Visit report: switchboard builder, distribution boards for small industry

The customer needs a single-pole fuse disconnector for 10x38 cartridge fuses, clipped on a DIN rail. Their fitters change fuses in live boards with the load switched off. They want no tools, no live metal in reach, and nothing but the fuse itself that can drop into the board.

**Volume and price:** 300,000 a year. Factory cost below €1.90, without fuse.

**Electrical:** 16 A at 500 V AC, to IEC 60947-3, IP20 from the front. The fuse gives off up to 3 W. Open, both ends of the fuse must be cut off, each with at least 5 mm of air. A blown fuse must show from the front with the device shut. Insulation must put itself out after a flame.

**Fit:**
- TH35 rail to IEC 60715: 35 mm ± 0.3, lips 1 mm thick. Removal with a 4 mm flat screwdriver.
- Poles stand side by side under a comb busbar of 17.8 mm pitch, with pins 4 x 1.5 mm.
- The cover has a 46 mm window for a 45 mm front. Everything behind the cover stays within 44 mm of the rail.
- Shut, at most 70 mm ahead of the rail. Total height at most 100 mm, with everything that sticks out.
- At most 65 g without fuse, as boards travel fully fitted.

**Fuse:** IEC 60269-2, 10.3 mm across the caps, 38 mm long, caps 10 mm long.

**Wires:** one at each end, 1 to 25 mm², the largest 6.5 mm over its strands. Terminals are tightened to 2.5 N m, by cross size 2 or flat blade. They must also grip fine strands.

**Use:** 2,000 openings without load. At most 40 N by hand to open or shut with a fuse in. It must survive a careless 50 N at either end of its movement, and stay open by itself while the fitter fetches a fuse.

**Design reasoning**

Positions: X is forward from the rail's face, Y up from mid-height, Z sideways from the middle plane.

**What the brief fixes**

1. *Width governs everything.* At 17.8 mm pitch I make the pole 17.5 mm wide. A 10.3 mm cap leaves 3.6 mm a side for jaw, spring, air and wall, so nothing else can sit beside the fuse.
2. *Load cases.* These are 16 A continuously with 3 W from the fuse, 2.5 N m on a terminal screw, and 50 N at the end of the handle.

**Breaking both ends of the fuse with one movement**

3. *The fuse stands upright, with a terminal beyond each end.* Pointing it forward would also fit in 70 mm. But one live clip would then sit right behind the handle, with a long copper strip back to its wire.
4. *A hinged carrier takes the fuse out of both clips.* A straight drawer needs long guides and a stop against falling out, and the hand would pull directly against both clips. The hinge is captive and gives leverage. Its axis is at X 41, Y -7.2, which puts the handle's tip 35 mm away, the upper clip 23 mm and the lower clip 15 mm. The swing is 66 degrees.
5. *The clips differ because the caps arrive differently.* The upper cap comes from the front, so its jaws end in a flared mouth. The lower cap comes from above and behind, so its jaws have flares on their upper edge. The clips stand 30.6 mm apart. The upper jaws' lower edge is slanted to follow the open cartridge's way in, which keeps about 6 mm of air there. The price is that these jaws cover only about 4 mm of their cap.
6. *Hollow stubs carry the carrier.* Open, the handle lands on the nose about 12.5 mm below the axis. So 50 N becomes 50 x 35 / 12.5 = 140 N at the stop, and at most 190 N on two stubs. Each is 6.8 mm across with a 4.4 mm bore, or 21 mm², which gives 4.5 MPa in shear.
7. *A springy apron under the carrier holds it open or shut.* Its bead drops behind a rib of the housing at each end of the swing. I estimate 1 to 2 N at the handle. Shut with a fuse in, the clips do the holding.

**Current and contact force**

8. *Hard copper strip, 0.8 mm, silver-plated.* The tail is 7.2 mm wide: 16 / (7.2 x 0.8) = 2.8 A/mm². About 25 mm of it loses 0.0175 x 0.025 / 5.76 x 16² = 0.02 W, so the fuse is the main heat source and the copper leads its heat to the wires.
9. *A steel wire spring backs each clip.* The jaws' seats stand 9.9 mm apart for a 10.3 mm cap. Warm copper slowly loses its spring force, so a 1 mm stainless wire presses on each jaw with about 5 N.

**A terminal that stays out of reach**

10. *The screw stays put and a cage climbs it.* If the screw drove a clamp down onto the wire, its head would move 6.9 mm. It would then stand 4 mm out of its well when open. Here the head stays 2.9 mm below the surface, and an 8 mm flange under the 7 mm well keeps it captive.
11. *The cage is folded from 1.5 mm steel strip.* Its two ends lap and are tapped M5 together, giving 3 mm of thread. That is cheaper than a machined block, which the cost target rules out. Its floor closes right down on two ridges of the tail, which is meant to grip fine strands. A skirt follows the floor and shuts the wire mouth behind it.
12. *A hardened plate lies between screw and copper.* At friction 0.15, thread and tip take about 0.77 mm of torque arm: 2,500 / 0.77 = 3.2 kN. On the 7.3 mm² ring under the screw's shoulder that is 440 MPa, too much for copper.
13. *The mouth narrows to a throat 7.2 mm wide*, 0.9 mm inside the collar. It passes the 6.5 mm wire and hinders a fingertip.

**A lamp for the blown fuse**

14. A neon lamp and a 1 Mohm resistor bridge the fuse through two spring feelers. A sound fuse shorts them. A blown one passes (500 - 90) V / 1 Mohm = 0.4 mA, and the lamp shows through a red lens.

**Housing and rail**

15. *Two moulded shells meet in the middle plane.* A solid body of 80 x 39 x 17.5 mm would weigh over 60 g in plastic alone, so everything is cored to walls of about 1.4 mm. Laps from one shell into the other lengthen the path along the seam beside live parts.
16. *Three brass rivets and one plastic post close it*, with no screws or nuts to pay for. At the fourth corner a rivet would lie 0.2 mm from the live lower cap, so a heat-staked post takes that place.
17. *A fixed hook takes the upper lip and a sprung latch the lower.* The latch's 20 degree wedge jams on the lip before the latch reaches its stop, so the pole cannot rattle. Its coil spring gives 2.3 N/mm: 7 N at rest and 12 N drawn back 2.2 mm. It lies beside the stem, so it pushes off-centre.

**How each piece is made at 300,000 a year**

- Shells and indicator insert: injection-moulded flame-retardant PA6, which also stakes well. The shells' draft is 0.5 degrees.
- Carrier: moulded flame-retardant PBT with 30 % glass, stiff in thin webs and steady in damp air. Slides form the fuse pocket, lamp bay and lens seat.
- Lens: moulded PC. Latch: moulded in the carrier's PBT. Acetal would slide more easily, but it burns on after a flame.
- Contacts, feelers, cages, pressure plates: stamped and bent from strip. Cages and plates are then case-hardened and zinc-plated.
- Screws: cold-headed, thread-rolled, hardened.
- Backing springs: bent wire. Latch spring: coiled.
- Bought: rivets 2 x 0.3 mm, neon lamp 4 x 10 mm, resistor 0.5 W.

**Order of assembly**

1. Hold each backing spring open and slide it along the contact's tail onto the jaws.
2. Add cage, pressure plate and screw to each contact. Lay both sets in the right shell.
3. Stake the feelers to the insert, then solder in resistor and lamp.
4. Snap insert and lens into the carrier. Lay it in the shell.
5. Add latch spring and latch.
6. Close with the left shell, set three rivets, stake the post.

**Check against the brief**

- Width for 17.8 mm pitch: met, 17.5 mm.
- Front 45 mm: met. Shoulders within 44 mm: met, 39 mm.
- Depth shut: met, 61.4 mm from the rail.
- Height: met, 86 mm from upper collar to latch eye, 88 mm with the latch drawn.
- Mass: met, 58 g. The steel cages take 8 g of it.
- Rail: met for a 35 mm rail, whose 1 mm lip fits the hook's 1.2 mm slot. A recess of 35.3 mm would leave the widest rail no play, so its lower edge lies 0.2 mm further down, for the shells' moulding tolerance. That makes 35.5 mm; the fit of the widest and the narrowest rail is to be tested. Screwdriver: met, eye 4.3 mm wide.
- Fuse size: met, pocket 10.6 mm at its narrow end.
- Air at each end, open: met, about 6 mm. Isolation to IEC 60947-3: to be tested.
- 16 A at 500 V with 3 W: temperature rise to be tested.
- Wires and comb pin: met for size, the cage opens 6.9 mm. Grip on fine strands: to be tested.
- 2.5 N m: tightening missed by sum. With 3.2 kN on a thin wire at mid-floor and both ends held, the cage's floor takes 3,200 x 8 / 8 = 3,200 N mm. On 7.2 x 1.5² / 6 = 2.7 mm³ that is about 1,200 MPa, far above the yield of DC01's core. The floor must become thicker or ribbed, and the roof round its tapped hole is to be worked out too. Unscrewing: missed, as the cage ends on a plastic stop that is not made for full torque. If it breaks, live steel comes loose, so a steel stop on the screw must end the travel; its form is to be worked out and may need a taller cage.
- Both screwdrivers: met, cross and slot.
- IP20 and flame: to be tested.
- Hand force below 40 N: to be tested; I estimate about 19 N.
- 50 N on the handle, 2,000 openings: to be tested.
- Staying open: to be tested; the hold is light.
- Blown fuse visible: met by layout with the load on, missed with it off, brightness to be tested. It lights only with a load connected. Question to the buyer: can fitters look for the lamp before they switch off?
- No tools to change a fuse, and nothing loose but the fuse: met.
- Cost below €1.90: not costed. Folded cages, rivets and snap fits serve it.

**Next**

The model that follows has no steel stop in its terminals yet, and all four points hold up its release.

1. Terminal: strengthen the cage and design the stop, then tighten and unscrew against it at 2.5 N m.
2. Latch: test flame and sliding in PBT.
3. Rail recess: try the widest and the narrowest rail.
4. Lamp: get the buyer's answer.

design.py (build123d, millimetres) builds the pieces and their assembly, and ends with product, the parts list, where each made piece names the folder of its shop programs. Its other words: bodies: what moves as one, the first standing still; joins: how the copies of a body hold; joints: a tree, each at 0 in the pose drawn; holds_by: the pair that keeps a setting, or hand, or load; stops: copies that meet at the end of a range; couples: gears, screws, belts and cables; followers: pushed along until they touch; springs: their two ends; order: each copy with the way it comes from, and how far; show: about six seconds of the product at work; stands: false if it is held, hung or bolted down; mounted: what a wall, door or bench holds; set: formed after fitting; limbs: a latch, tab or flap that bends as part of its piece; yearly: how many are made in a year; spec: the ratings, loads, sizes and flows of such a product; tools: tool points with their payload. Part 1 of 2:

FILE: design.py
"""Pieces are drawn in side view with the carrier shut: X forward from the rail, Y up from the middle, Z across from the seam.
A third number in an outline is that corner's radius."""
from functools import cache
from math import cos, radians, sin

from build123d import *


DRAFT, PLAY = 0.5, 0.2

# Housing: one module to DIN 43880, with a foot for an IEC 60715 TH35 rail
SIDE, INSIDE, WALL, EDGE_R = 8.75, 7.2, 1.4, 0.45
END, SHOULDER, SHOULDER_END, NOSE, BACK = 40.2, 39, 39.4, 22.5, -5.5
RAIL, RAIL_SLOT, RAIL_REACH = 35.3 / 2, 1.2, 1.4
RAIL_PLAY = 0.2  # at the recess's lower edge only, for the shells' moulding tolerance
NOTCH, BROW, CHIN = (49.3, 8.3), (54.6, 19.5), 52
PIVOT, PIVOT_D, SWING = (41, -7.2), 7, 66
CEILING, LEAD_IN = NOSE - WALL, 2  # the ceiling's front arc lies so far ahead of the pivot, and presses a proud cartridge home
CEILING_R = CEILING - PIVOT[1]
PANEL, PANEL_BACK, PANEL_FRONT, GRIP = SIDE - 0.3, 8.5, 34.4, SIDE - 1.3
GROOVE_W, GROOVE_DEEP, GROOVE_PITCH, GROOVE_IN, GROOVE_DOWN = 1.4, 0.45, 3.1, 3.3, 3.5
END_GROOVES, NOSE_GROOVES = 29.6, 44.7
GANG_X, GANG_Y, GANG_L, GANG_W, GANG_FLOOR = 26.4, 26.3, 6.6, 1.8, 6.5
RIVET_BACK, RIVET_FRONT, RIVET_Y, RIVET_WELL, RIVET_PAD = 4.8, 33.2, 24.3, 5.2, 9.2
WELLS = [(x, y) for x in (RIVET_BACK, RIVET_FRONT) for y in (RIVET_Y, -RIVET_Y)]
*RIVETS, POST = WELLS  # beside the live lower cap, a staked plastic post takes the place of a rivet
RIVET_D, RIVET_WALL, RIVET_HEAD, RIVET_SEAT = 2, 0.3, 3, 6.4  # DIN 7340
POST_D, POST_ROOT, POST_HEAD, POST_HEAD_H = 3.1, 5.5, 4.4, 0.8
TUBE_D, TUBE_END, BOSS_END = 4, 5.4, 4.8
SCREW_Y, WELL_D, WELL_RING, RING_DEEP, COLLAR_H = 31.7, 7, 8.7, 0.4, 1.3
BAR_W, BAR_PITCH, BAR_START = 1.8, 3.2, 5.4
SIDE_RIBS, SIDE_RIB_FOOT, SIDE_RIB_H = [(18.4, 8), (22.6, 8), (26.4, 1.6)], -8, 0.5

HOOK = RAIL - RAIL_REACH
SHOULDER_LINE = [(SHOULDER, NOSE, 0.4), (SHOULDER, SHOULDER_END, 0.8), (35, SHOULDER_END, 8), (27, END, 20)]
FOOT_LINE = [(0.6, END, 1.5), (BACK, 32.8, 1.5), (BACK, HOOK, 1), (-1.8, HOOK), (-RAIL_SLOT, HOOK + 0.3), (-RAIL_SLOT, RAIL),
             (0, RAIL), (0, -RAIL - RAIL_PLAY), (-2, -RAIL - RAIL_PLAY), (BACK, -19, 1), (BACK, -END, 2)]
NOSE_LINE = [(CHIN, -NOSE, 1), (CHIN, -14.8), (56.6, -3, 1.5), (53.2, 3.4, 15), NOTCH, BROW, (50.6, NOSE, 7)]
GRIP_LINE = [(10.4, END + 1), (11.8, 35, 2), (15.2, 32, 1), (30, 32, 1), (33.2, 35, 2), (PANEL_FRONT, END + 1)]
COLLAR_LINE = [(7.4, 5.6), (8.6, 6.8), (18.6, 6.8), (21.3, 3.6)]
RIM_NOTCH, RIM_DIMPLE, RIM_DEEP = (53.8, -11), (54.9, 0.7), 0.75

# Laps of the right shell reach into the left one, and lengthen the path along the seam from live metal to the outside
LAP_H, LAP_PLAY, ROOF_LAP, ROOF_LAP_T, ROOF_LAP_H = 3.5, 0.05, (31, 46), 0.65, 2.5
FRONT_LAP = [(18.2, 37.5), (38, 37.5), (38, 38.4), (18.2, 38.4)]
BACK_LAP = [(8.4, 38.55), (8.4, 39.45), (0.6, 39.45, 2), (0.6, 33), (1.5, 33), (1.5, 38.55, 1.1)]
BACK_LAP_WALL, CHIN_LAP, CHIN_LAP_T, CHIN_WALL = (-0.5, 2.5, 32), (34.9, 42.8), 0.95, 1.8

# Terminals for 1 to 25 mm2 or a comb pin
CONTACT_T, TAIL_X, TAIL_W, TAIL_END = 0.8, 16.4, 7.2, 38
RIDGE_L, RIDGE_W, RIDGE_H, RIDGE_PITCH = 5.4, 1.1, 0.3, 3.4  # across the tail; the cage's flat floor closes on them
RIDGES = [(SCREW_Y + n * RIDGE_PITCH, 0) for n in (-0.5, 0.5)]
CAGE_T, CAGE_W, CAGE_L, CAGE_H, CAGE_R, CAGE_LAP, CAGE_FLOOR = 1.5, 8, 7.2, 9.1, 0.75, 0.05, 9.2
CAGE_TRAVEL, CAGE_TOP = TAIL_X - RIDGE_H - CAGE_FLOOR, CAGE_FLOOR + CAGE_H + 2 * CAGE_T + CAGE_LAP
POCKET_IN, POCKET_OUT = SCREW_Y - CAGE_L / 2 - PLAY, SCREW_Y + CAGE_L / 2 + PLAY
POCKET_BACK, POCKET_SIDE = CAGE_FLOOR - CAGE_T - 0.05, CAGE_W / 2 + CAGE_T + PLAY
SKIRT_SLOT = POCKET_OUT + CAGE_R + CAGE_T
PARTITION, MOUTH_FRONT, MOUTH_W, LEDGE = 25.9, 18.6, 9.6, 3
THROAT_W, THROAT_END = 7.2, END + 0.4  # passes 25 mm2, and stops the tip of an IEC 60529 test finger short of the skirt
PLATE_T, PLATE_SEAT, PLATE_X, PLATE_Y = 0.8, 2.6, TAIL_X + CONTACT_T, POCKET_IN + 0.1
SCREW_D, PITCH, SCREW_L, PILOT_D, PILOT_TIP, PILOT_L, FLANGE_D, FLANGE_H = 5, 0.8, 14.5, 2.4, 1.6, 0.6, 8, 0.9
THREAD_L = SCREW_L - 1.25 * PITCH
KEEPER = PLATE_X + PLATE_T + SCREW_L + FLANGE_H + 0.3  # the rib that keeps the screw captive

# Screw head with a slot and a cross for an ISO 4757 Z2 bit: parallel wings drive, and a cone centres and seats it
HEAD_D, HEAD_H, SLOT_W, SLOT_DEEP = 6.7, 3.6, 1, 1
CROSS_L, CROSS_W, CROSS_DEEP, CONE_MOUTH, CONE_FLOOR, CONE_POINT = 5, 1, 2.6, 3.4, 1.6, 0.3

# Clips and pocket for an IEC 60269-2 10x38 cartridge; with the carrier open, both clips stand 6 clear of it and of its way in
FUSE_D, FUSE_L, FUSE_X, FUSE_FOOT = 10.3, 38, 29.8, -23.1
UPPER_JAW, LOWER_JAW, JAW_W, JAW_CORNER, CLEAT = 13, 17.6, 5.6, 0.8, 18.8
JAW_CUT_L, JAW_CUT_W = 6.4, 2.9  # the upper jaws' slanted edge, along that way in
FUSE_STOP = FUSE_FOOT + FUSE_L + 1.7
GUIDE_LINE = [(37.7, FUSE_STOP), (37.7, 23.1), (36.1, 23.1, 0.5), (36.1, 26), (30.2, 26), (30.2, 21.3, 0.6), (25.9, 19.3, 0.6), (25.9, 26), (24.5, 26), (24.5, FUSE_STOP, 0.5)]
SPRING_D, SPRING_FREE = 1, 3  # each leg is bent so many degrees further than it sits

# Bent pieces along their middle line: a straight length, then (degrees, radius) of a bend, and so on
JAW = [4.65, (93.7, 1.2), 9.95, (-10.7, 1.2), 0.85, (19, (FUSE_D + CONTACT_T) / 2), 0.85]  # seats 0.4 under the cap
JAW_MOUTH = [(-42, 1.2), 1.6]  # leads the upper cap in from the front
FLARE, FLARE_FROM, FLARE_W = [0.3, (-30, 1.2), 0.9], 2.9, 5  # leads the lower cap in over the jaw's edge
SPRING_LEG = [JAW[0], (JAW[1][0], 2.1), 9.8, (JAW[3][0], 2.1), 0.9]
CAGE_BEND, CAGE_FLAT, CAGE_WALL = (90, CAGE_R + CAGE_T / 2), CAGE_W - 2 * CAGE_R, CAGE_H - 2 * CAGE_R
CAGE_UNDER = [CAGE_FLAT / 2, CAGE_BEND, CAGE_WALL, CAGE_BEND, CAGE_FLAT + 0.1]
CAGE_OVER = [CAGE_FLAT / 2, CAGE_BEND, CAGE_WALL + CAGE_T + CAGE_LAP, CAGE_BEND, CAGE_FLAT + 2]
SKIRT, SKIRT_W = [CAGE_BEND, 4], CAGE_FLAT - PLAY
PLATE = [6.9, (-90, 1.2), 2.6]
FEELER = [3.9, (90, 1.1), 4.2, (-68, 1.1), 4.4, (-49, 1.1), 2.3]  # its knee stands 0.5 into the cap's place

# Carrier
CHEEK, CARRIER_BACK, CARRIER_FOOT, RIB, HANDLE_WEB = 7, 34.5, -11.4, 3, 1.4
FACE_TOP, FACE_FOOT, SPINE_BACK, SPINE_FRONT, RING_SIDE, RING_FOOT, RING_TOP = (55.8, -2.2), (52.2, -10.7), 22.8, 25.4, 6.85, -2.5, 6.5
TIE_HOLE, TIE_D, STUB_BORE = (54.8, 6.1), 3, 4.4
LENS_Y, LENS_L, LENS_H = -5.1, 12.2, 4.6
BODY_LINE = [(CARRIER_BACK, 13.5, 0.4), (CARRIER_BACK, -8.6), (36, CARRIER_FOOT), (48, CARRIER_FOOT), (50, FACE_FOOT[1]),
             FACE_FOOT, FACE_TOP, (56.4, -1), (53, 5), (50.2, 8.6), (52, 12.8)]
HANDLE_LINE = [(49.4, 8.5), (53.7, 3.4, 10), (56.2, -2.05), (57.55, -2.65), (58.1, -1, 2), (58.2, 0.4, 0.3), (57.2, 0.9, 0.4), (58.4, 5.9, 0.4),
               (59.5, 6.1, 0.3), (60.6, 12.6, 30), (61.4, 21.5, 0.5), (60.3, 22.1, 0.5), BROW]
HOLLOW_LINE = [(50.7, 8.6, 0.2), (53.4, 5.6), (58.2, 7.4, 0.5), (59.5, 12.7), (60.2, 20.8, 0.3), (55.4, 18.7, 0.5)]
TONGUE_LINE = [(CARRIER_BACK + 0.3, 13), (47, 12.5), (43, 13.3, 8), (39.6, 15.6, 6), (37, 20, 1.5), (CARRIER_BACK + 0.3, 20.1, 0.4)]
SPINE_LINE = [(SPINE_BACK, 12.6, 0.4), (SPINE_BACK, 4, 3), (SPINE_BACK - 1, 0, 3), (SPINE_BACK - 1, FUSE_FOOT + 3, 3),
              (SPINE_BACK, FUSE_FOOT + 0.1), (24, FUSE_FOOT - 1.3), (FUSE_X - 0.5, FUSE_FOOT - 1.3, 0.4),
              (FUSE_X - 0.5, FUSE_FOOT), (SPINE_FRONT, FUSE_FOOT), (SPINE_FRONT, 9), (23.8, 10.3, 0.5), (23.7, 12.6)]
CRADLE_LINE, CRADLE_SIDE = [(33.2, 10), (35, 10), (35, 11.8), (33.2, 11.8, 0.4)], 5.9  # a lip on each side of the tongue
JAW_RELIEF = [(26, RIB + 0.1), (19.3, 4.35), (18, 5.4), (18, SIDE), (26, SIDE)]  # radius from the pivot, and Z

# Blown-fuse indicator and the carrier's detents
BAY, BAY_BACK, BAY_FRONT, BAY_TOP, FEELER_SLOT, SLOT_TOP = 5.7, 36.4, 51.2, 11.8, 3.3, 14
LENS_SEAT, LENS_LEG, LENS_BARB = 52.6, 2.2, 47.6
WEB_X, WEB_T, ARM_ROOT, BARB_Y, BARB = 42.8, 1.8, 2.5, 10.4, 0.6
COVER_TOP, COVER_FOOT, COVER_END, LIP_Y, LIP_W = CARRIER_FOOT - 0.1, -12.8, 51.6, -17.8, 11
APRON_ROOT, APRON_ROOT_R = (51.2, COVER_FOOT - 0.2), 0.4
APRON_LINE = [(50.9, COVER_FOOT), (51.8, COVER_FOOT, 0.2), (50.3, -15.9, 8), (48.2, -17.55, 0.2), (48.5, -18.6, 0.35),
              (47.7, -19.15, 0.35), (46.85, -17.6, 0.4), (49.65, -15.4, 7)]  # ends in a bead, which drops behind a rib at each end of the swing
SHUT_RIB = [(43.3, -22), (48.6, -22), (48.6, -18.75, 0.3), (45.2, -19.6, 0.6)]
OPEN_RIB, OPEN_RIB_IN = [(33.5, -22), (38, -22), (38, -21.1), (34.1, -18.35, 0.25), (33.5, -18.7)], 3.9  # it leaves the middle to the cartridge
FEELER_T, FEELER_W, FOOT_W, FOOT_L, FEELER_GAP, FEELER_MID = 0.3, 2, 6.2, 3.4, 8, FUSE_FOOT + FUSE_L / 2
FENCE = 0.8  # a rib at each feeler's heel squares it and adds creepage across a blown fuse
STUD_D, STUD_HEAD, STUD_HEAD_H, STUD_Y = 1.3, 2.5, 0.6, (FEELER_GAP + FOOT_L) / 2
LAMP_D, LAMP_L, LAMP_Y, LAMP_Z, LEAD_D, LEAD_Z = 4, 10, -5.4, 1.3, 0.5, 2.2
RESISTOR_D, RESISTOR_L = 2.4, 6.3  # size 0207

# Rail latch
LATCH_X, LATCH_T, LATCH_SIDE, LATCH_HEAD, LATCH_REACH, LATCH_STROKE, STEM = -0.6, 3.6, 6.8, -20.4, 1.9, 2.2, 2.3
LATCH_TIP, EYE_SIDE, EYE_L = LATCH_REACH - RAIL, 4.2, 4.4
WEDGE = [(LATCH_X, LATCH_TIP - 2.1), (LATCH_X - 0.75, LATCH_TIP)]  # meets the lip of a TH35 rail before the latch meets its stop
COIL_D, COIL_WIRE, COIL_TURNS, COIL_FREE, COIL_L = 3.4, 0.5, 11, 15, 12  # 7 N at rest, 12 N drawn back
COIL_SEAT = (LATCH_X - LATCH_T / 2, LATCH_HEAD - COIL_L, -STEM - PLAY - COIL_D / 2)
LIFT = END + EYE_L

SUB = Mode.SUBTRACT
FRONT = Plane.YZ  # sketch in (Y, Z), extrude along X
PLAN = Plane(origin=(0, 0, 0), x_dir=(1, 0, 0), z_dir=(0, 1, 0))  # sketch in (X, -Z), extrude along Y


def outline(corners):
    """A closed outline through (x, y) or (x, y, corner radius)."""
    with BuildSketch() as sketch:
        with BuildLine():
            Polyline([c[:2] for c in corners], close=True)
        make_face()
        for x, y, radius in (c for c in corners if len(c) == 3):
            fillet(sketch.vertices().sort_by_distance((x, y, 0))[0], radius)
    return sketch.sketch


def box(x0, x1, y0, y1, *radius):
    return [(x0, y0, *radius), (x1, y0, *radius), (x1, y1, *radius), (x0, y1, *radius)]


def oblong(x, y, length, width, *radius):
    return box(x - length / 2, x + length / 2, y - width / 2, y + width / 2, *radius)


def flipped(corners):
    """The same corners mirrored about the first axis, in the order that carries an outline on."""
    return [(x, -y, *radius) for x, y, *radius in reversed(corners)]


def disc(centre, diameter):
    with BuildSketch() as sketch, Locations(centre):
        Circle(diameter / 2)
    return sketch.sketch


def prism(profile, start, end, plane=Plane.XY):
    """A drafted extrusion of a sketch or a list of corners: full size at start, narrowing toward end."""
    with BuildPart() as solid:
        with BuildSketch(plane.offset(start)):
            add(outline(profile) if isinstance(profile, list) else profile)
        extrude(amount=end - start, dir=plane.z_dir)
        walls = solid.faces().filter_by(lambda face: abs(face.normal_at().dot(plane.z_dir)) < 0.5)
        draft(walls, plane.offset(start), DRAFT if end > start else -DRAFT)
    return solid.part


def both(profile, half):
    """A drafted extrusion to each side of the seam."""
    return prism(profile, 0, half) + prism(profile, 0, -half)


def bent(start, heading, runs):
    """The middle line of a bent strip or wire."""
    with BuildLine() as line:
        for run in runs:
            if isinstance(run, tuple):
                edge = JernArc(start, heading, run[1], run[0])
            else:
                edge = Line(start, Vector(start) + Vector(heading) * run)
            start, heading = edge @ 1, edge % 1
    return line.wire()


@cache
def shell_skin():
    """The outside that both shells share, still solid."""
    with BuildSketch() as panel:
        add(outline(box(PANEL_BACK, PANEL_FRONT, -END - 1, END + 1)))
        with Locations(WELLS):
            Circle(RIVET_PAD / 2, mode=SUB)
    with BuildPart() as collar:
        with BuildSketch(PLAN.offset(END - 0.2)):
            add(outline(COLLAR_LINE + flipped(COLLAR_LINE)))
        extrude(amount=COLLAR_H + 1, taper=30)
        add(prism(box(0, SHOULDER, END - 1, END + COLLAR_H), 0, SIDE), mode=Mode.INTERSECT)
    with BuildPart() as skin:
        add(prism(SHOULDER_LINE + FOOT_LINE + flipped(SHOULDER_LINE) + NOSE_LINE, 0, SIDE))
        fillet(skin.edges().group_by(Axis.Z)[-1], EDGE_R)
        add(prism(panel.sketch, SIDE + 1, PANEL), mode=SUB)  # air gap between neighbouring poles
        add([collar.part, collar.part.mirror(Plane.XZ)])
        for end in (list, flipped):  # grip recess and the slot for a ganging clip
            add(prism(end(GRIP_LINE), SIDE + 1, GRIP), mode=SUB)
            add(prism(end(oblong(GANG_X, GANG_Y, GANG_L + 1.2, GANG_W + 1.2, 0.6)), SIDE + 1, PANEL - 0.3), mode=SUB)
            add(prism(end(oblong(GANG_X, GANG_Y, GANG_L, GANG_W, 0.3)), SIDE, GANG_FLOOR), mode=SUB)
        for mark in (oblong(*RIM_NOTCH, 4.4, 1.4, 0.3), disc(RIM_DIMPLE, 1.8)):
            add(prism(mark, SIDE + 1, SIDE - RIM_DEEP), mode=SUB)
        for middle, y, fall, face, ends in ((END_GROOVES, END - 0.25, 0.1, GRIP, (list, flipped)), (NOSE_GROOVES, NOSE, 0, SIDE, (list,))):
            for step in (-GROOVE_PITCH, 0, GROOVE_PITCH):
                x0, x1 = middle + step - GROOVE_W / 2, middle + step + GROOVE_W / 2
                add([prism(end(box(x0, x1, y - fall * step - GROOVE_DEEP, y + 2)), SIDE, GROOVE_IN) for end in ends], mode=SUB)
                add([prism(end(box(x0, x1, y - GROOVE_DOWN, y + 2, 0.6)), SIDE, face - GROOVE_DEEP) for end in ends], mode=SUB)
        add([prism(disc(well, RIVET_WELL), SIDE, RIVET_SEAT) for well in WELLS], mode=SUB)
    return skin.part


def ceiling(more=0):
    """The round that the cartridge's rim runs in, drawn out toward the mouth"""
    with BuildSketch() as sketch, Locations((PIVOT[0] + LEAD_IN / 2, PIVOT[1])):
        SlotCenterToCenter(LEAD_IN, 2 * (CEILING_R + more))
    return sketch.sketch


def chamber():
    """The fuse chamber, with the seats of contacts and backing springs"""
    seat, wire, groove, window = TAIL_X - 0.1, TAIL_X - SPRING_D - PLAY, SPRING_D / 2 + PLAY, BROW[0] + 5
    wall_back, wall_front, wall_end = BACK_LAP_WALL

    def half(y, wall):
        inner, outer, low, high = y - JAW_W / 2, y + JAW_W / 2, y - groove, y + groove
        front = [(SHOULDER - wall, NOSE - wall), (SHOULDER - wall, PARTITION, 0.5), (RIVET_FRONT + 1.2, PARTITION), (RIVET_FRONT + 1.2, RIVET_Y),
                 (RIVET_FRONT - 1.2, RIVET_Y), (RIVET_FRONT - 1.2, PARTITION)]
        cleats = [(seat, PARTITION), (seat, outer + WALL), (CLEAT, outer + WALL, 0.4), (CLEAT, outer + PLAY, 0.4), (seat, outer + PLAY),
                  (seat, high), (wire, high, 0.4), (wire, low, 0.4), (seat, low), (seat, inner - PLAY), (seat + 0.7, inner - PLAY), (seat + 0.7, inner - WALL, 0.4)]
        behind = [(seat - WALL, inner - WALL, 0.8), (wire - 1.2, low - 1, 1), (wire - 1.2, high + 1, 1), (seat - WALL, outer, 1), (seat - WALL, PARTITION, 0.6),
                  (RIVET_BACK + 3, PARTITION), (RIVET_BACK + WALL, RIVET_Y), (RIVET_BACK, RIVET_Y + 1.2), (POCKET_BACK - 2, POCKET_IN, 1),
                  (POCKET_BACK - 2, SKIRT_SLOT), (wall_front, SKIRT_SLOT, 0.5), (wall_front, wall_end, 0.6)]
        return front + cleats + behind

    foot = [(wall_back, wall_end, 0.6), (wall_back, 36.6, 0.5), (BACK + WALL, 32.3, 0.6), (BACK + WALL, RAIL + WALL, 0.6), (WALL, RAIL + WALL, 1),
            (WALL, -RAIL - WALL, 0.4), (LATCH_X + 1.5, -RAIL - WALL), (LATCH_X + 1.5, -wall_end, 0.6)]
    with BuildSketch() as section:
        add(outline(half(UPPER_JAW, WALL) + foot + flipped(half(LOWER_JAW, CHIN_WALL)) + [(window, CHIN_WALL - NOSE), (window, CEILING)]))
        add(outline(box(SHOULDER - WALL, window + 1, NOTCH[1], NOSE)) - ceiling(), mode=SUB)
        add(outline(GUIDE_LINE) - ceiling(), mode=SUB)  # curved guide: drives the cartridge down against the jaws' friction
    with BuildPart() as room:
        add([prism(face, 0, INSIDE) for face in section.faces()])
        for end, y in ((list, UPPER_JAW), (flipped, LOWER_JAW)):
            add(prism(end(box(GANG_X - GANG_L / 2 - 1.1, RIVET_FRONT - 1.8, GANG_Y - 2, GANG_Y, 0.4)), SIDE, GANG_FLOOR - 0.9), mode=SUB)
            add(prism(end(box(wire, FUSE_X, y - groove, y + groove, 0.4)), 0, INSIDE + 0.4))  # groove for the backing spring
        for x, top in SIDE_RIBS:
            add(prism(box(x - 0.5, x + 0.5, SIDE_RIB_FOOT, top, 0.4), SIDE, INSIDE - SIDE_RIB_H), mode=SUB)
        with Locations([(*rivet, BOSS_END) for rivet in RIVETS] + [(*POST, POST_ROOT)]):
            Cone(TUBE_D / 2 + 0.9, RIVET_WELL / 2 + WALL, INSIDE - BOSS_END + 0.1, align=(Align.CENTER, Align.CENTER, Align.MIN), mode=SUB)
        add([prism(SHUT_RIB, SIDE, 0), prism(OPEN_RIB, SIDE, OPEN_RIB_IN)], mode=SUB)  # ramped ribs that keep the carrier shut and open
        add(prism(disc(PIVOT, PIVOT_D + 0.05), INSIDE - 1, SIDE + 1))
    return room.part


def terminal_room():
    """Cage pocket, slots for tail, pressure plate and skirt, wire mouth and coring"""
    plate_slot = POCKET_OUT + PLATE_T + 2 * PLAY
    skirt_slot = [(POCKET_BACK - 3, POCKET_OUT - PLAY), (TAIL_X + PLAY, POCKET_OUT - PLAY), (TAIL_X + PLAY, SKIRT_SLOT - 0.8), (TAIL_X - 0.6, SKIRT_SLOT - 0.8),
                  (TAIL_X - 1.4, SKIRT_SLOT), (POCKET_BACK - 3, SKIRT_SLOT)]
    with BuildPart() as room:
        add(prism(box(POCKET_BACK, KEEPER, POCKET_IN, POCKET_OUT, PLAY), 0, POCKET_SIDE))
        add(prism(box(TAIL_X - 0.1, PLATE_X + 0.15, UPPER_JAW + 2, TAIL_END + PLAY), 0, TAIL_W / 2 + 0.15))
        add(prism(box(PLATE_X - PLAY, KEEPER - 3.4, POCKET_OUT - 1, plate_slot, 0.3), 0, TAIL_W / 2 + 0.15))
        add(prism(skirt_slot, 0, CAGE_W / 2))
        add(prism(box(CAGE_FLOOR, TAIL_X - 1, SCREW_Y, END + 2), 0, THROAT_W / 2))
        add(prism(box(CAGE_FLOOR + 1, TAIL_X, SCREW_Y, END + 2), 0, LEDGE))  # the tail's end rests on the ledge
        add(prism(box(CAGE_FLOOR, MOUTH_FRONT, THROAT_END, END + 2), 0, MOUTH_W / 2))
        add(prism(box(CAGE_FLOOR, KEEPER - 1, POCKET_IN + 1.3, SCREW_Y - 0.8, 0.5), 0, INSIDE))
        add(prism(box(KEEPER + 1.2, SHOULDER - WALL, POCKET_IN, plate_slot, 0.5), 0, GRIP - 1.2))
        add(prism(box(POCKET_BACK - 3, TAIL_X - 2.4, POCKET_OUT + 1, SKIRT_SLOT, 0.5), 0, GRIP - 1.2))
        for diameter, floor, top in ((FLANGE_D + 2 * PLAY, KEEPER - 2, KEEPER), (WELL_D, KEEPER - 1, SHOULDER + 1), (WELL_RING, SHOULDER - RING_DEEP, SHOULDER + 1)):
            with BuildSketch(FRONT.offset(floor)):  # screw well
                add(disc((SCREW_Y, 0), diameter))
            extrude(amount=top - floor)
    return room.part


def latch_guide():
    """The first step ends the latch's stroke; the second seats its spring"""
    back, front, top = LATCH_X - LATCH_T - 0.1, LATCH_X + 0.1, 1 - RAIL
    spring_side = STEM + COIL_D + 2 * PLAY
    with BuildPart() as guide:
        for foot, side in ((LATCH_HEAD - LATCH_STROKE, LATCH_SIDE + PLAY), (COIL_SEAT[1], spring_side), (-END - 1, STEM + PLAY)):
            add(prism(box(back, front, foot, top), 0, side))
        add(prism(box(back, front, WALL - END, COIL_SEAT[1] - WALL), 0, INSIDE))  # coring
    return guide.part


def laps(play=0):
    """The laps, or with play their grooves: beside both terminals, along the roof and round the nose's lower root"""
    (near, far), wall, sill, thick = CHIN_LAP, SHOULDER - CHIN_WALL, NOSE - CHIN_WALL, CHIN_LAP_T
    chin = [(near, PARTITION - play), (wall - play, PARTITION - play, 0.5), (wall - play, sill - play), (far, sill - play),
            (far, sill + thick), (wall + thick, sill + thick), (wall + thick, PARTITION + thick, 0.5 + thick), (near, PARTITION + thick)]
    lines = [FRONT_LAP, flipped(FRONT_LAP), BACK_LAP, flipped(BACK_LAP), flipped(chin)]
    roof = (ceiling(ROOF_LAP_T) - ceiling()) & outline(box(*ROOF_LAP, 0, NOSE))
    faces = [(outline(line), LAP_H) for line in lines] + [(roof, ROOF_LAP_H)]
    return [prism(Face(face.wire().offset_2d(play)) if play else face, 0, high + play) for face, high in faces]


@cache
def shell_rooms():
    terminal = terminal_room()
    with BuildPart() as rooms:
        add([chamber(), terminal, terminal.mirror(Plane.XZ), latch_guide()])
    return rooms.part


def make_left_shell(staked=True):
    with BuildPart() as shell:
        add(shell_skin())
        add([shell_rooms(), *laps(LAP_PLAY)], mode=SUB)
        add([prism(disc(rivet, TUBE_D + 0.05), 0, TUBE_END + 0.1) for rivet in RIVETS], mode=SUB)
        add([prism(disc(rivet, RIVET_D + 0.3), 0, SIDE) for rivet in RIVETS], mode=SUB)
        proud = POST_HEAD_H * (1 if staked else (POST_HEAD / (POST_D - 2 * PLAY)) ** 2)
        flat = outline(box(0, SHOULDER, FUSE_FOOT - PLAY, 0))  # clears the cartridge's end
        add(prism(disc(POST, POST_D) - flat, POST_ROOT + PLAY, -RIVET_SEAT - proud))
        if staked:
            add(prism(disc(POST, POST_HEAD), -RIVET_SEAT, -RIVET_SEAT - POST_HEAD_H))
    return shell.part


@cache
def right_skin():
    """The right shell has three sunk bars beside each screw well. Its side mirrors the left"""
    with BuildPart() as skin:
        add(shell_skin().mirror(Plane.XY))
        with BuildSketch(FRONT.offset(SHOULDER - RING_DEEP)), Locations((SCREW_Y, 0), (-SCREW_Y, 0)):
            with Locations((0, -SIDE)), GridLocations(BAR_PITCH, 0, 3, 1):
                Rectangle(BAR_W, 2 * SIDE)
            Circle(BAR_START, mode=SUB)
        extrude(amount=1, mode=SUB)
    return skin.part


def make_right_shell():
    """Three tubes locate the left shell and sleeve the rivets across the seam"""
    with BuildPart() as shell:
        add(right_skin())
        add(shell_rooms().mirror(Plane.XY), mode=SUB)
        add([prism(disc(rivet, TUBE_D), -TUBE_END, TUBE_END) for rivet in RIVETS] + laps())
        add([prism(disc(rivet, RIVET_D + 0.35), TUBE_END, -SIDE) for rivet in RIVETS], mode=SUB)
        add(prism(disc(POST, POST_D + 0.1), 0, -SIDE), mode=SUB)
    return shell.part


@cache
def carrier_cores():
    """The cartridge pocket, the indicator bay and the lens seat"""
    pocket = prism(disc((FUSE_X, 0), FUSE_D + 1.1), NOSE + 1.5, FUSE_FOOT, PLAN)
    guides = [corner for x in (WEB_X - 1.2, WEB_X + WEB_T + 0.3) for corner in ((x, BAY), (x, BAY - 1), (x + 0.9, BAY - 1), (x + 0.9, BAY))]
    half = [(CARRIER_BACK - 1, FEELER_SLOT / 2), (BAY_BACK, FEELER_SLOT / 2), (BAY_BACK, BAY, 0.5), *guides, (BAY_FRONT, BAY)]
    with BuildPart() as bay:
        add(prism(half + flipped(half), CARRIER_FOOT - 1, BAY_TOP, PLAN))
        add(prism(box(CARRIER_BACK - 0.5, BAY_BACK + 1.8, -1.38, 1.38), BAY_TOP - 1, SLOT_TOP, PLAN))  # room for the upper feeler in the tongue
        add(both([(52, 1), (48.2, 7), (48, 13), (52, 13)], SIDE), mode=SUB)  # wall behind the handle's hollow
    with BuildSketch() as seat, Locations((LENS_Y, 0)):
        SlotOverall(LENS_L + 0.25, LENS_H + 0.25, rotation=90)
    window = prism(oblong(LENS_Y, 0, LENS_LEG + 2 * PLAY, 2 * BAY - PLAY), LENS_SEAT + 1, BAY_FRONT - 0.5, FRONT)
    return pocket, bay.part, prism(seat.sketch, FACE_TOP[0] + 1, LENS_SEAT, FRONT) + window


def make_carrier():
    """Body and spine push the upper and the lower cap into their clips; the ring and the spine's foot draw them out."""
    with BuildPart() as ring:
        half = [(SPINE_BACK + 0.1, -RING_SIDE, 6.6), (BAY_BACK, -RING_SIDE)]
        with BuildSketch(PLAN):
            add(outline(half + flipped(half)))
        extrude(amount=BAY_TOP, both=True)
        add(both([(22, RING_FOOT), (36, RING_FOOT), (36, RING_TOP), (FUSE_X, RING_TOP, 4), (22, 10.8)], SIDE), mode=Mode.INTERSECT)
        with BuildSketch(Plane.XZ.offset(-PIVOT[1])), Locations((PIVOT[0], 0)):  # its sides swing clear of the upper jaws
            add([outline(JAW_RELIEF), outline(flipped(JAW_RELIEF))])
        revolve(axis=Axis((*PIVOT, 0), (0, 0, 1)), mode=SUB)
    windows = [box(WEB_X - 0.08, WEB_X + WEB_T + 0.08, BARB_Y - PLAY, BAY_TOP - 0.1), oblong(LENS_BARB + PLAY - 1, LENS_Y, 2, LENS_LEG + 2 * PLAY)]
    coring = [(52.2, -1.6, 0.3), (55, -1.6, 0.3), (52.2, 3.4, 0.3)]
    with BuildPart() as carrier:
        add([both(BODY_LINE, CHEEK), both(HANDLE_LINE, SIDE), both(TONGUE_LINE, RIB), both(SPINE_LINE, RIB), both(CRADLE_LINE, CRADLE_SIDE), ring.part])
        for side in (1, -1):
            add(prism(disc(PIVOT, PIVOT_D - PLAY), side * (CHEEK - 0.5), side * (SIDE - PLAY)))
            add(prism(disc(PIVOT, STUB_BORE), side * SIDE, side * (BAY + 0.9)), mode=SUB)
            add(prism(outline(HOLLOW_LINE) - disc(TIE_HOLE, TIE_D + 2), side * SIDE, side * HANDLE_WEB / 2), mode=SUB)
            add(prism(disc(TIE_HOLE, TIE_D + 0.15), side * SIDE, 0), mode=SUB)
            add(prism(coring, side * CHEEK, side * HANDLE_WEB / 2), mode=SUB)
            add([prism(window, side * CHEEK, side * (BAY - 0.5)) for window in windows], mode=SUB)  # for the barbs of insert and lens
        add(list(carrier_cores()), mode=SUB)
    return carrier.part


def make_lens():
    root, tip, outer, inner = LENS_SEAT + 0.5, LENS_BARB - 1.5, BAY - PLAY, BAY - 1.25
    leg = [(root, inner), (root, outer), (LENS_BARB, outer), (LENS_BARB, outer + 0.5), (LENS_BARB - 0.4, outer + 0.5), (tip, outer), (tip, inner)]
    with BuildPart() as lens:
        with BuildSketch(FRONT.offset(LENS_SEAT)), Locations((LENS_Y, 0)):
            SlotOverall(LENS_L, LENS_H, rotation=90)
        extrude(amount=FACE_TOP[0] - LENS_SEAT)
        with BuildSketch():
            add(outline([FACE_FOOT, (FACE_TOP[0] + 1, FACE_FOOT[1]), FACE_TOP]))
        extrude(amount=SIDE, both=True, mode=SUB)
        with BuildSketch(PLAN.offset(LENS_Y)):  # snap legs
            add([outline(leg), outline(flipped(leg))])
        extrude(amount=LENS_LEG / 2, both=True)
    return lens.part


def make_indicator_insert(staked=True):
    """Carries lamp and feelers, shuts the bay, and ends in the springy apron that snaps over the shells' ribs."""
    edge, top = BAY - 0.3, BAY_TOP - 0.05
    web = [(COVER_TOP - 0.5, edge), (BARB_Y, edge), (BARB_Y, edge + BARB), (BARB_Y + 0.3, edge + BARB), (top, edge - 0.1),
           (top, edge - 1), (ARM_ROOT, edge - 1, 0.5), (ARM_ROOT, edge - 2.1, 0.5), (top, edge - 2.1)]  # with two snap arms
    studs = [(FEELER_MID + STUD_Y, 0), (FEELER_MID - STUD_Y, 0)]
    with BuildPart() as insert:
        with BuildSketch(FRONT.offset(WEB_X)):
            add(outline(web + flipped(web)))
            with Locations((FEELER_MID + STUD_Y, LEAD_Z), (FEELER_MID - STUD_Y, -LEAD_Z)):
                Circle(LEAD_D, mode=SUB)
        extrude(amount=WEB_T, dir=(1, 0, 0))
        with BuildSketch(FRONT.offset(WEB_X)):
            add(outline(box(COVER_FOOT, COVER_TOP + 0.1, -edge, edge)))
        with BuildSketch(FRONT.offset(COVER_END)):
            add(outline(box(COVER_FOOT - 0.1, COVER_TOP, 0.1 - edge, edge - 0.1)))
        loft(ruled=True)
        with Locations([(WEB_X + WEB_T / 2, COVER_TOP + 0.8, side * (edge - 0.7)) for side in (1, -1)]):
            Box(WEB_T + 2 * PLAY, 2, 1.2)  # pads take up the draft of the carrier's guides
        with BuildSketch():
            add(outline(APRON_LINE))
        extrude(amount=CHEEK - 0.1, both=True)
        fillet(insert.edges().sort_by_distance(APRON_LINE[0])[0], APRON_ROOT_R)
        with Locations([(APRON_LINE[3][0], LIP_Y - 1, side * (LIP_W / 2 + 1)) for side in (1, -1)]):
            Box(6, 2, 2, mode=SUB)
        with BuildSketch(FRONT.offset(WEB_X)), Locations((FEELER_MID, 0)), GridLocations(FEELER_GAP - FENCE - 0.1, 0, 2, 1):
            Rectangle(FENCE, FOOT_W + 2)
        extrude(amount=-FENCE)
        with BuildSketch(FRONT.offset(WEB_X)), Locations(studs):
            Circle(STUD_D / 2)
        extrude(amount=-FEELER_T - STUD_HEAD_H * (1 if staked else (STUD_HEAD / STUD_D) ** 2))
        if staked:
            with BuildSketch(FRONT.offset(WEB_X - FEELER_T)), Locations(studs):
                Circle(STUD_HEAD / 2)
            extrude(amount=-STUD_HEAD_H)
    return insert.part


def make_feeler():
    """Presses on a cap of the cartridge and feeds the lamp"""
    with BuildPart() as feeler:
        with BuildSketch():
            trace(bent((WEB_X - FEELER_T / 2, FEELER_GAP / 2), (0, 1), FEELER), FEELER_T)
        extrude(amount=FEELER_W / 2, both=True)
        with BuildSketch(FRONT.offset(WEB_X)), Locations((STUD_Y, 0)):
            Rectangle(FOOT_L, FOOT_W)
        extrude(amount=-FEELER_T)
        with BuildSketch(FRONT.offset(WEB_X)):
            add([disc((STUD_Y, 0), STUD_D + 0.1), disc((STUD_Y, LEAD_Z), LEAD_D + 0.1)])
        extrude(amount=-FEELER_T, mode=SUB)
    return feeler.part


def lead(*points):
    with BuildPart() as wire:
        with BuildLine() as path:
            FilletPolyline(points, radius=0.4)
        with BuildSketch(Plane(path.wire() @ 0, z_dir=path.wire() % 0)):
            Circle(LEAD_D / 2)
        sweep()
    return wire.part


def make_glow_lamp():
    """Neon lamp, in series with the resistor across the cartridge"""
    x, y = WEB_X + WEB_T + LAMP_D / 2, FEELER_MID + STUD_Y
    with BuildPart() as lamp:
        with Locations((x, LAMP_Y, LAMP_Z)):
            Cylinder(LAMP_D / 2, LAMP_L, rotation=(90, 0, 0))
        fillet(lamp.edges().sort_by(Axis.Y)[0], 1.8)
        add(lead((x, LAMP_Y, LEAD_Z), (x, y, LEAD_Z), (WEB_X - 1, y, LEAD_Z)))
        add(lead((x, LAMP_Y, 2 * LAMP_Z - LEAD_Z), (x, y + LEAD_D, 2 * LAMP_Z - LEAD_Z), (x, y + LEAD_D, -LEAD_Z - 0.8)))
    return lamp.part


def make_resistor():
    """Limits the lamp to 0.6 mA at 690 V"""
    x = WEB_X + WEB_T + RESISTOR_D / 2
    with BuildPart() as resistor:
        with Locations((x, FEELER_MID, -LEAD_Z)):
            Cylinder(RESISTOR_D / 2, RESISTOR_L, rotation=(90, 0, 0))
        fillet(resistor.edges().filter_by(GeomType.CIRCLE), 0.5)
        for y, tip in ((FEELER_MID + STUD_Y, x + 1.8), (FEELER_MID - STUD_Y, WEB_X - 1)):
            add(lead((x, FEELER_MID, -LEAD_Z), (x, y, -LEAD_Z), (tip, y, -LEAD_Z)))
    return resistor.part


def jaw_path(y, runs):
    return PLAN.offset(y) * bent((TAIL_X + CONTACT_T / 2, 0), (0, -1), runs)


def clip(y, runs):
    """Two jaws with hollow seats, and the ridged tail that the wire is clamped to"""
    with BuildPart() as contact:
        with BuildSketch(PLAN.offset(y)):
            trace(bent((TAIL_X + CONTACT_T / 2, 0), (0, -1), runs), CONTACT_T)
        extrude(amount=JAW_W / 2, both=True)
        tip = contact.faces().sort_by(Axis.X)[-1]
        chamfer(tip.edges().sort_by(SortBy.LENGTH)[:2], JAW_CORNER)
        mirror(about=Plane.XY)
        with BuildSketch(FRONT.offset(TAIL_X)):
            add(outline(box(y + JAW_W / 2, TAIL_END, -TAIL_W / 2, TAIL_W / 2)))
        extrude(amount=CONTACT_T)
        for face, mode in ((TAIL_X, Mode.ADD), (PLATE_X, SUB)):
            with BuildSketch(FRONT.offset(face)), Locations(RIDGES):
                Rectangle(RIDGE_W + 2 * RIDGE_H, RIDGE_L + 2 * RIDGE_H)
            extrude(amount=-RIDGE_H, taper=45, mode=mode)
    return contact.part


def make_contact():
    """The upper clip, which its cap enters from the front"""
    tip, edge = (jaw_path(0, JAW + JAW_MOUTH) @ 1).X, UPPER_JAW - JAW_W / 2
    with BuildPart() as contact:
        add(clip(UPPER_JAW, JAW + JAW_MOUTH))
        with BuildSketch():
            add(outline([(tip - JAW_CUT_L, edge), (tip + JAW_CUT_L, edge), (tip + JAW_CUT_L, edge + 2 * JAW_CUT_W)]))
        extrude(amount=SIDE, both=True, mode=SUB)
    return contact.part


def make_lower_contact():
    """The lower clip, which its cap enters from above, behind the seats"""
    leg = jaw_path(LOWER_JAW - JAW_W / 2, [*JAW[:2], FLARE_FROM])
    with BuildPart() as flare:
        with BuildSketch(Plane(leg @ 1, x_dir=(0, -1, 0), z_dir=leg % 1)):
            trace(bent((0, 0), (1, 0), FLARE), CONTACT_T)
        extrude(amount=FLARE_W, dir=leg % 1)
    with BuildPart() as contact:
        add([clip(LOWER_JAW, JAW), flare.part, flare.part.mirror(Plane.XY)])
    return contact.part


def spring_path():
    return PLAN * bent((TAIL_X - SPRING_D / 2, 0), (0, -1), SPRING_LEG)


def make_backing_spring():
    """Straddles the contact and presses behind both seats"""
    path = spring_path()
    with BuildPart() as spring:
        with BuildSketch(Plane(path @ 0, z_dir=path % 0)):
            Circle(SPRING_D / 2)
        sweep(path=path)
        mirror(about=Plane.XY)
    return spring.part


def make_terminal_cage():
    """A folded, case-hardened box whose two ends lie on each other; the screw is threaded through both and locks the seam"""
    with BuildPart() as cage:
        with BuildSketch(PLAN.offset(SCREW_Y)):
            floor = (CAGE_FLOOR - CAGE_T / 2, 0)
            trace([bent(floor, (0, -1), CAGE_OVER), bent(floor, (0, -1), CAGE_UNDER).mirror(Plane.XZ)], CAGE_T)
        extrude(amount=CAGE_L / 2, both=True)
        with BuildSketch():  # the skirt shuts the wire mouth behind the rising floor
            trace(bent((floor[0], SCREW_Y + CAGE_L / 2), (0, 1), SKIRT), CAGE_T)
        extrude(amount=SKIRT_W / 2, both=True)
        with BuildSketch(FRONT.offset(TAIL_X)):
            add(disc((SCREW_Y, 0), SCREW_D))
        extrude(amount=CAGE_H, mode=SUB)
    return cage.part


def make_pressure_plate():
    """Seats the screw's pilot and keeps it from digging into the tail"""
    with BuildPart() as plate:
        with BuildSketch():
            trace(bent((PLATE_X + PLATE_T / 2, PLATE_Y), (0, 1), PLATE), PLATE_T)
        extrude(amount=TAIL_W / 2, both=True)
        with BuildSketch(FRONT.offset(PLATE_X)):
            add(disc((SCREW_Y, 0), PLATE_SEAT))
        extrude(amount=PLATE_T, mode=SUB)
    return plate.part


def screw_profile(shank):
    top = SCREW_L + HEAD_H
    return [(0, -PILOT_L), (PILOT_TIP / 2, -PILOT_L), (PILOT_D / 2, 0), (2, 0), (shank / 2, 0.4), (shank / 2, SCREW_L), (FLANGE_D / 2, SCREW_L), (FLANGE_D / 2, SCREW_L + FLANGE_H),
            (HEAD_D / 2, SCREW_L + FLANGE_H), (HEAD_D / 2, top, 0.6), (CONE_MOUTH / 2, top), (CONE_FLOOR / 2, top - CROSS_DEEP), (0, top - CROSS_DEEP - CONE_POINT)]


def make_terminal_screw():
    """M5 with a flange that keeps it captive, and a coned size 2 cross with a slot."""
    with BuildPart() as screw:
        with BuildSketch(Plane.XZ):
            add(outline(screw_profile(SCREW_D)))
        revolve(axis=Axis.Z)
        with Locations((0, 0, SCREW_L + HEAD_H)):
            Box(FLANGE_D, SLOT_W, 2 * SLOT_DEEP, mode=SUB)
            with PolarLocations(0, 2, 0, 180):
                Box(CROSS_L, CROSS_W, 2 * CROSS_DEEP, mode=SUB)  # the wings end square and have no marks between them
    return screw.part


def make_rail_latch():
    """Its spring drives the wedge in behind the rail's lip, which it clamps to the foot"""
    back = LATCH_X - LATCH_T
    half = [(LATCH_TIP, LATCH_SIDE), (LATCH_HEAD, LATCH_SIDE), (LATCH_HEAD, STEM, PLAY), (-END, STEM), (-END, EYE_SIDE), (-LIFT, EYE_SIDE, 1)]
    with BuildPart() as latch:
        add(prism(half + flipped(half), LATCH_X, back, FRONT))
        add(prism(oblong(-END - EYE_L / 2, 0, 1.2, 4.3, 0.3), back, LATCH_X, FRONT), mode=SUB)  # eye for a 4 mm screwdriver
        add(prism(box(-END, LATCH_HEAD + 1, WALL - STEM, STEM - WALL, 0.5), back, LATCH_X - WALL, FRONT), mode=SUB)  # coring
        with BuildSketch():
            add(outline([*WEDGE, (LATCH_X, LATCH_TIP)]))
            add(outline([(WEDGE[1][0] - 0.5, LATCH_TIP), (back, LATCH_TIP), (back, -RAIL)]))  # lead-in
        extrude(amount=SIDE, both=True, mode=SUB)
    return latch.part


def make_latch_spring():
    """Lies beside the latch's stem in the right shell"""
    with BuildPart() as spring:
        with BuildSketch():
            Circle(COIL_D / 2)
            Circle(COIL_D / 2 - COIL_WIRE, mode=SUB)
        extrude(amount=COIL_L)
    return spring.part


def make_rivet():
    """Tubular rivet with its end rolled over"""
    with BuildPart() as rivet:
        Cylinder(RIVET_D / 2, 2 * RIVET_SEAT)
        with Locations((0, 0, RIVET_SEAT + RIVET_WALL / 2), (0, 0, -RIVET_SEAT - RIVET_WALL / 2)):
            Cylinder(RIVET_HEAD / 2, RIVET_WALL)
        Hole(RIVET_D / 2 - RIVET_WALL)
    return rivet.part

FRAME = Plane((0, 0, LIFT), x_dir=(0, -1, 0), z_dir=(-1, 0, 0)).location
OPEN = FRAME * Pos(*PIVOT) * Rot(Z=-SWING) * Pos(-PIVOT[0], -PIVOT[1])
ENDS = [FRAME, FRAME * Rot(X=180)]
SCREW_PLACE = Pos(PLATE_X + PLATE_T, SCREW_Y) * Rot(Y=90)

if __name__ == "__main__":
    spring, feeler, rivet = make_backing_spring(), make_feeler(), make_rivet()
    cage, plate, screw = make_terminal_cage(), make_pressure_plate(), make_terminal_screw()
    assembly = Compound(children=[
        FRAME * make_right_shell(),  # Right shell-1
        FRAME * make_left_shell(),  # Left shell-1
        *[FRAME * Pos(*place) * rivet for place in RIVETS],  # Rivet
        FRAME * make_rail_latch(),  # Rail latch-1
        FRAME * Pos(*COIL_SEAT) * Rot(X=-90) * make_latch_spring(),  # Latch spring-1
        ENDS[0] * make_contact(),  # Contact-1
        ENDS[1] * make_lower_contact(),  # Lower contact-1
        *[end * Pos(0, y) * spring for end, y in zip(ENDS, (UPPER_JAW, LOWER_JAW))],  # Backing spring
        *[end * cage for end in ENDS],  # Terminal cage
        *[end * plate for end in ENDS],  # Pressure plate
        *[end * SCREW_PLACE * Rot(Z=60) * screw for end in ENDS],  # Terminal screw
        OPEN * make_carrier(),  # Carrier-1
        OPEN * make_lens(),  # Lens-1
        OPEN * make_indicator_insert(),  # Indicator insert-1
        *[OPEN * Pos(0, FEELER_MID) * Rot(X=turn) * feeler for turn in (0, 180)],  # Feeler
        OPEN * make_glow_lamp(),  # Glow lamp-1
        OPEN * make_resistor(),  # Resistor-1
    ])


def at(x, y, z=0):
    return [-z, -x, y + LIFT]


def opened(x, y):
    """A direction in the carrier, as it lies when open."""
    c, s = cos(radians(SWING)), sin(radians(SWING))
    return [0, -x * c - y * s, y * c - x * s]


def made(folder, material, finish, **more):
    return {"folder": folder, "material": material, "finish": finish, **more}


FORWARD, LEFT = [0, -1, 0], [-1, 0, 0]
TERMINALS = [(1, "line", 1), (2, "load", -1)]
CONTACTS = {1: "Contact-1", 2: "Lower contact-1"}
TURNS = 360 * CAGE_TRAVEL / PITCH

product = {
    "name": "DIN rail fuse disconnector 10x38",
    "yearly": 300000,
    "pieces": {
        "Right shell": made("right_shell", "PA6 V0", "#e6e6e4 plastic"),
        "Left shell": made("left_shell", "PA6 V0", "#e6e6e4 plastic", set=True),
        "Carrier": made("carrier", "PBT-GF30 V0", "#858b94 plastic"),
        "Indicator insert": made("insert", "PA6 V0", "#858b94 plastic", set=True),
        "Lens": made("lens", "PC V0", "#b0242e plastic"),  # translucent red
        "Rail latch": made("latch", "PBT-GF30 V0", "#e6e6e4 plastic"),
        "Latch spring": made("latch_spring", "spring steel", "zinc steel"),
        "Contact": made("contact", "copper ETP", "silver", flexible=True),  # hard strip; the cartridge that spreads its jaws is sold apart
        "Lower contact": made("lower_contact", "copper ETP", "silver", flexible=True),
        "Backing spring": made("backing_spring", "stainless spring steel 301", "stainless steel", flexible=True),
        "Feeler": made("feeler", "phosphor bronze", "tin", flexible=True),
        "Terminal cage": made("cage", "steel DC01", "zinc steel", threads=[
            {"male": False, "d": SCREW_D, "pitch": PITCH, "from": [CAGE_FLOOR + CAGE_H, SCREW_Y, 0], "to": [CAGE_TOP, SCREW_Y, 0]}]),
        "Pressure plate": made("pressure_plate", "steel DC01", "zinc steel"),
        "Terminal screw": made("screw", "bolt steel 23MnB4", "#4d6652 zinc steel", threads=[  # the zinc is passivated green
            {"male": True, "d": SCREW_D, "pitch": PITCH, "from": [0, 0, 0], "to": [0, 0, THREAD_L]}]),
        "Rivet": {"bought": "tubular rivet 2 x 0.3 x 14, DIN 7340, brass, as set", "material": "brass", "finish": "brass", "grams": 0.2, "set": True},
        "Glow lamp": {"bought": "neon glow lamp 4 x 10, 90 V 0.6 mA, wire leads", "material": "glass", "finish": "clear", "grams": 0.2},
        "Resistor": {"bought": "metal glaze resistor 1 Mohm 0.5 W 1600 V, axial leads", "material": "ceramic", "finish": "#c8b080 paint", "grams": 0.2},
    },
    "bodies": {
        "housing": ["Right shell-1"],
        "carrier": ["Carrier-1", "Lens-1", "Indicator insert-1", "Feeler-1", "Feeler-2", "Glow lamp-1", "Resistor-1"],
        "latch": ["Rail latch-1"],
        **{f"{end} {piece}": [f"Terminal {piece}-{n}"] for n, end, _ in TERMINALS for piece in ("screw", "cage")},
    },
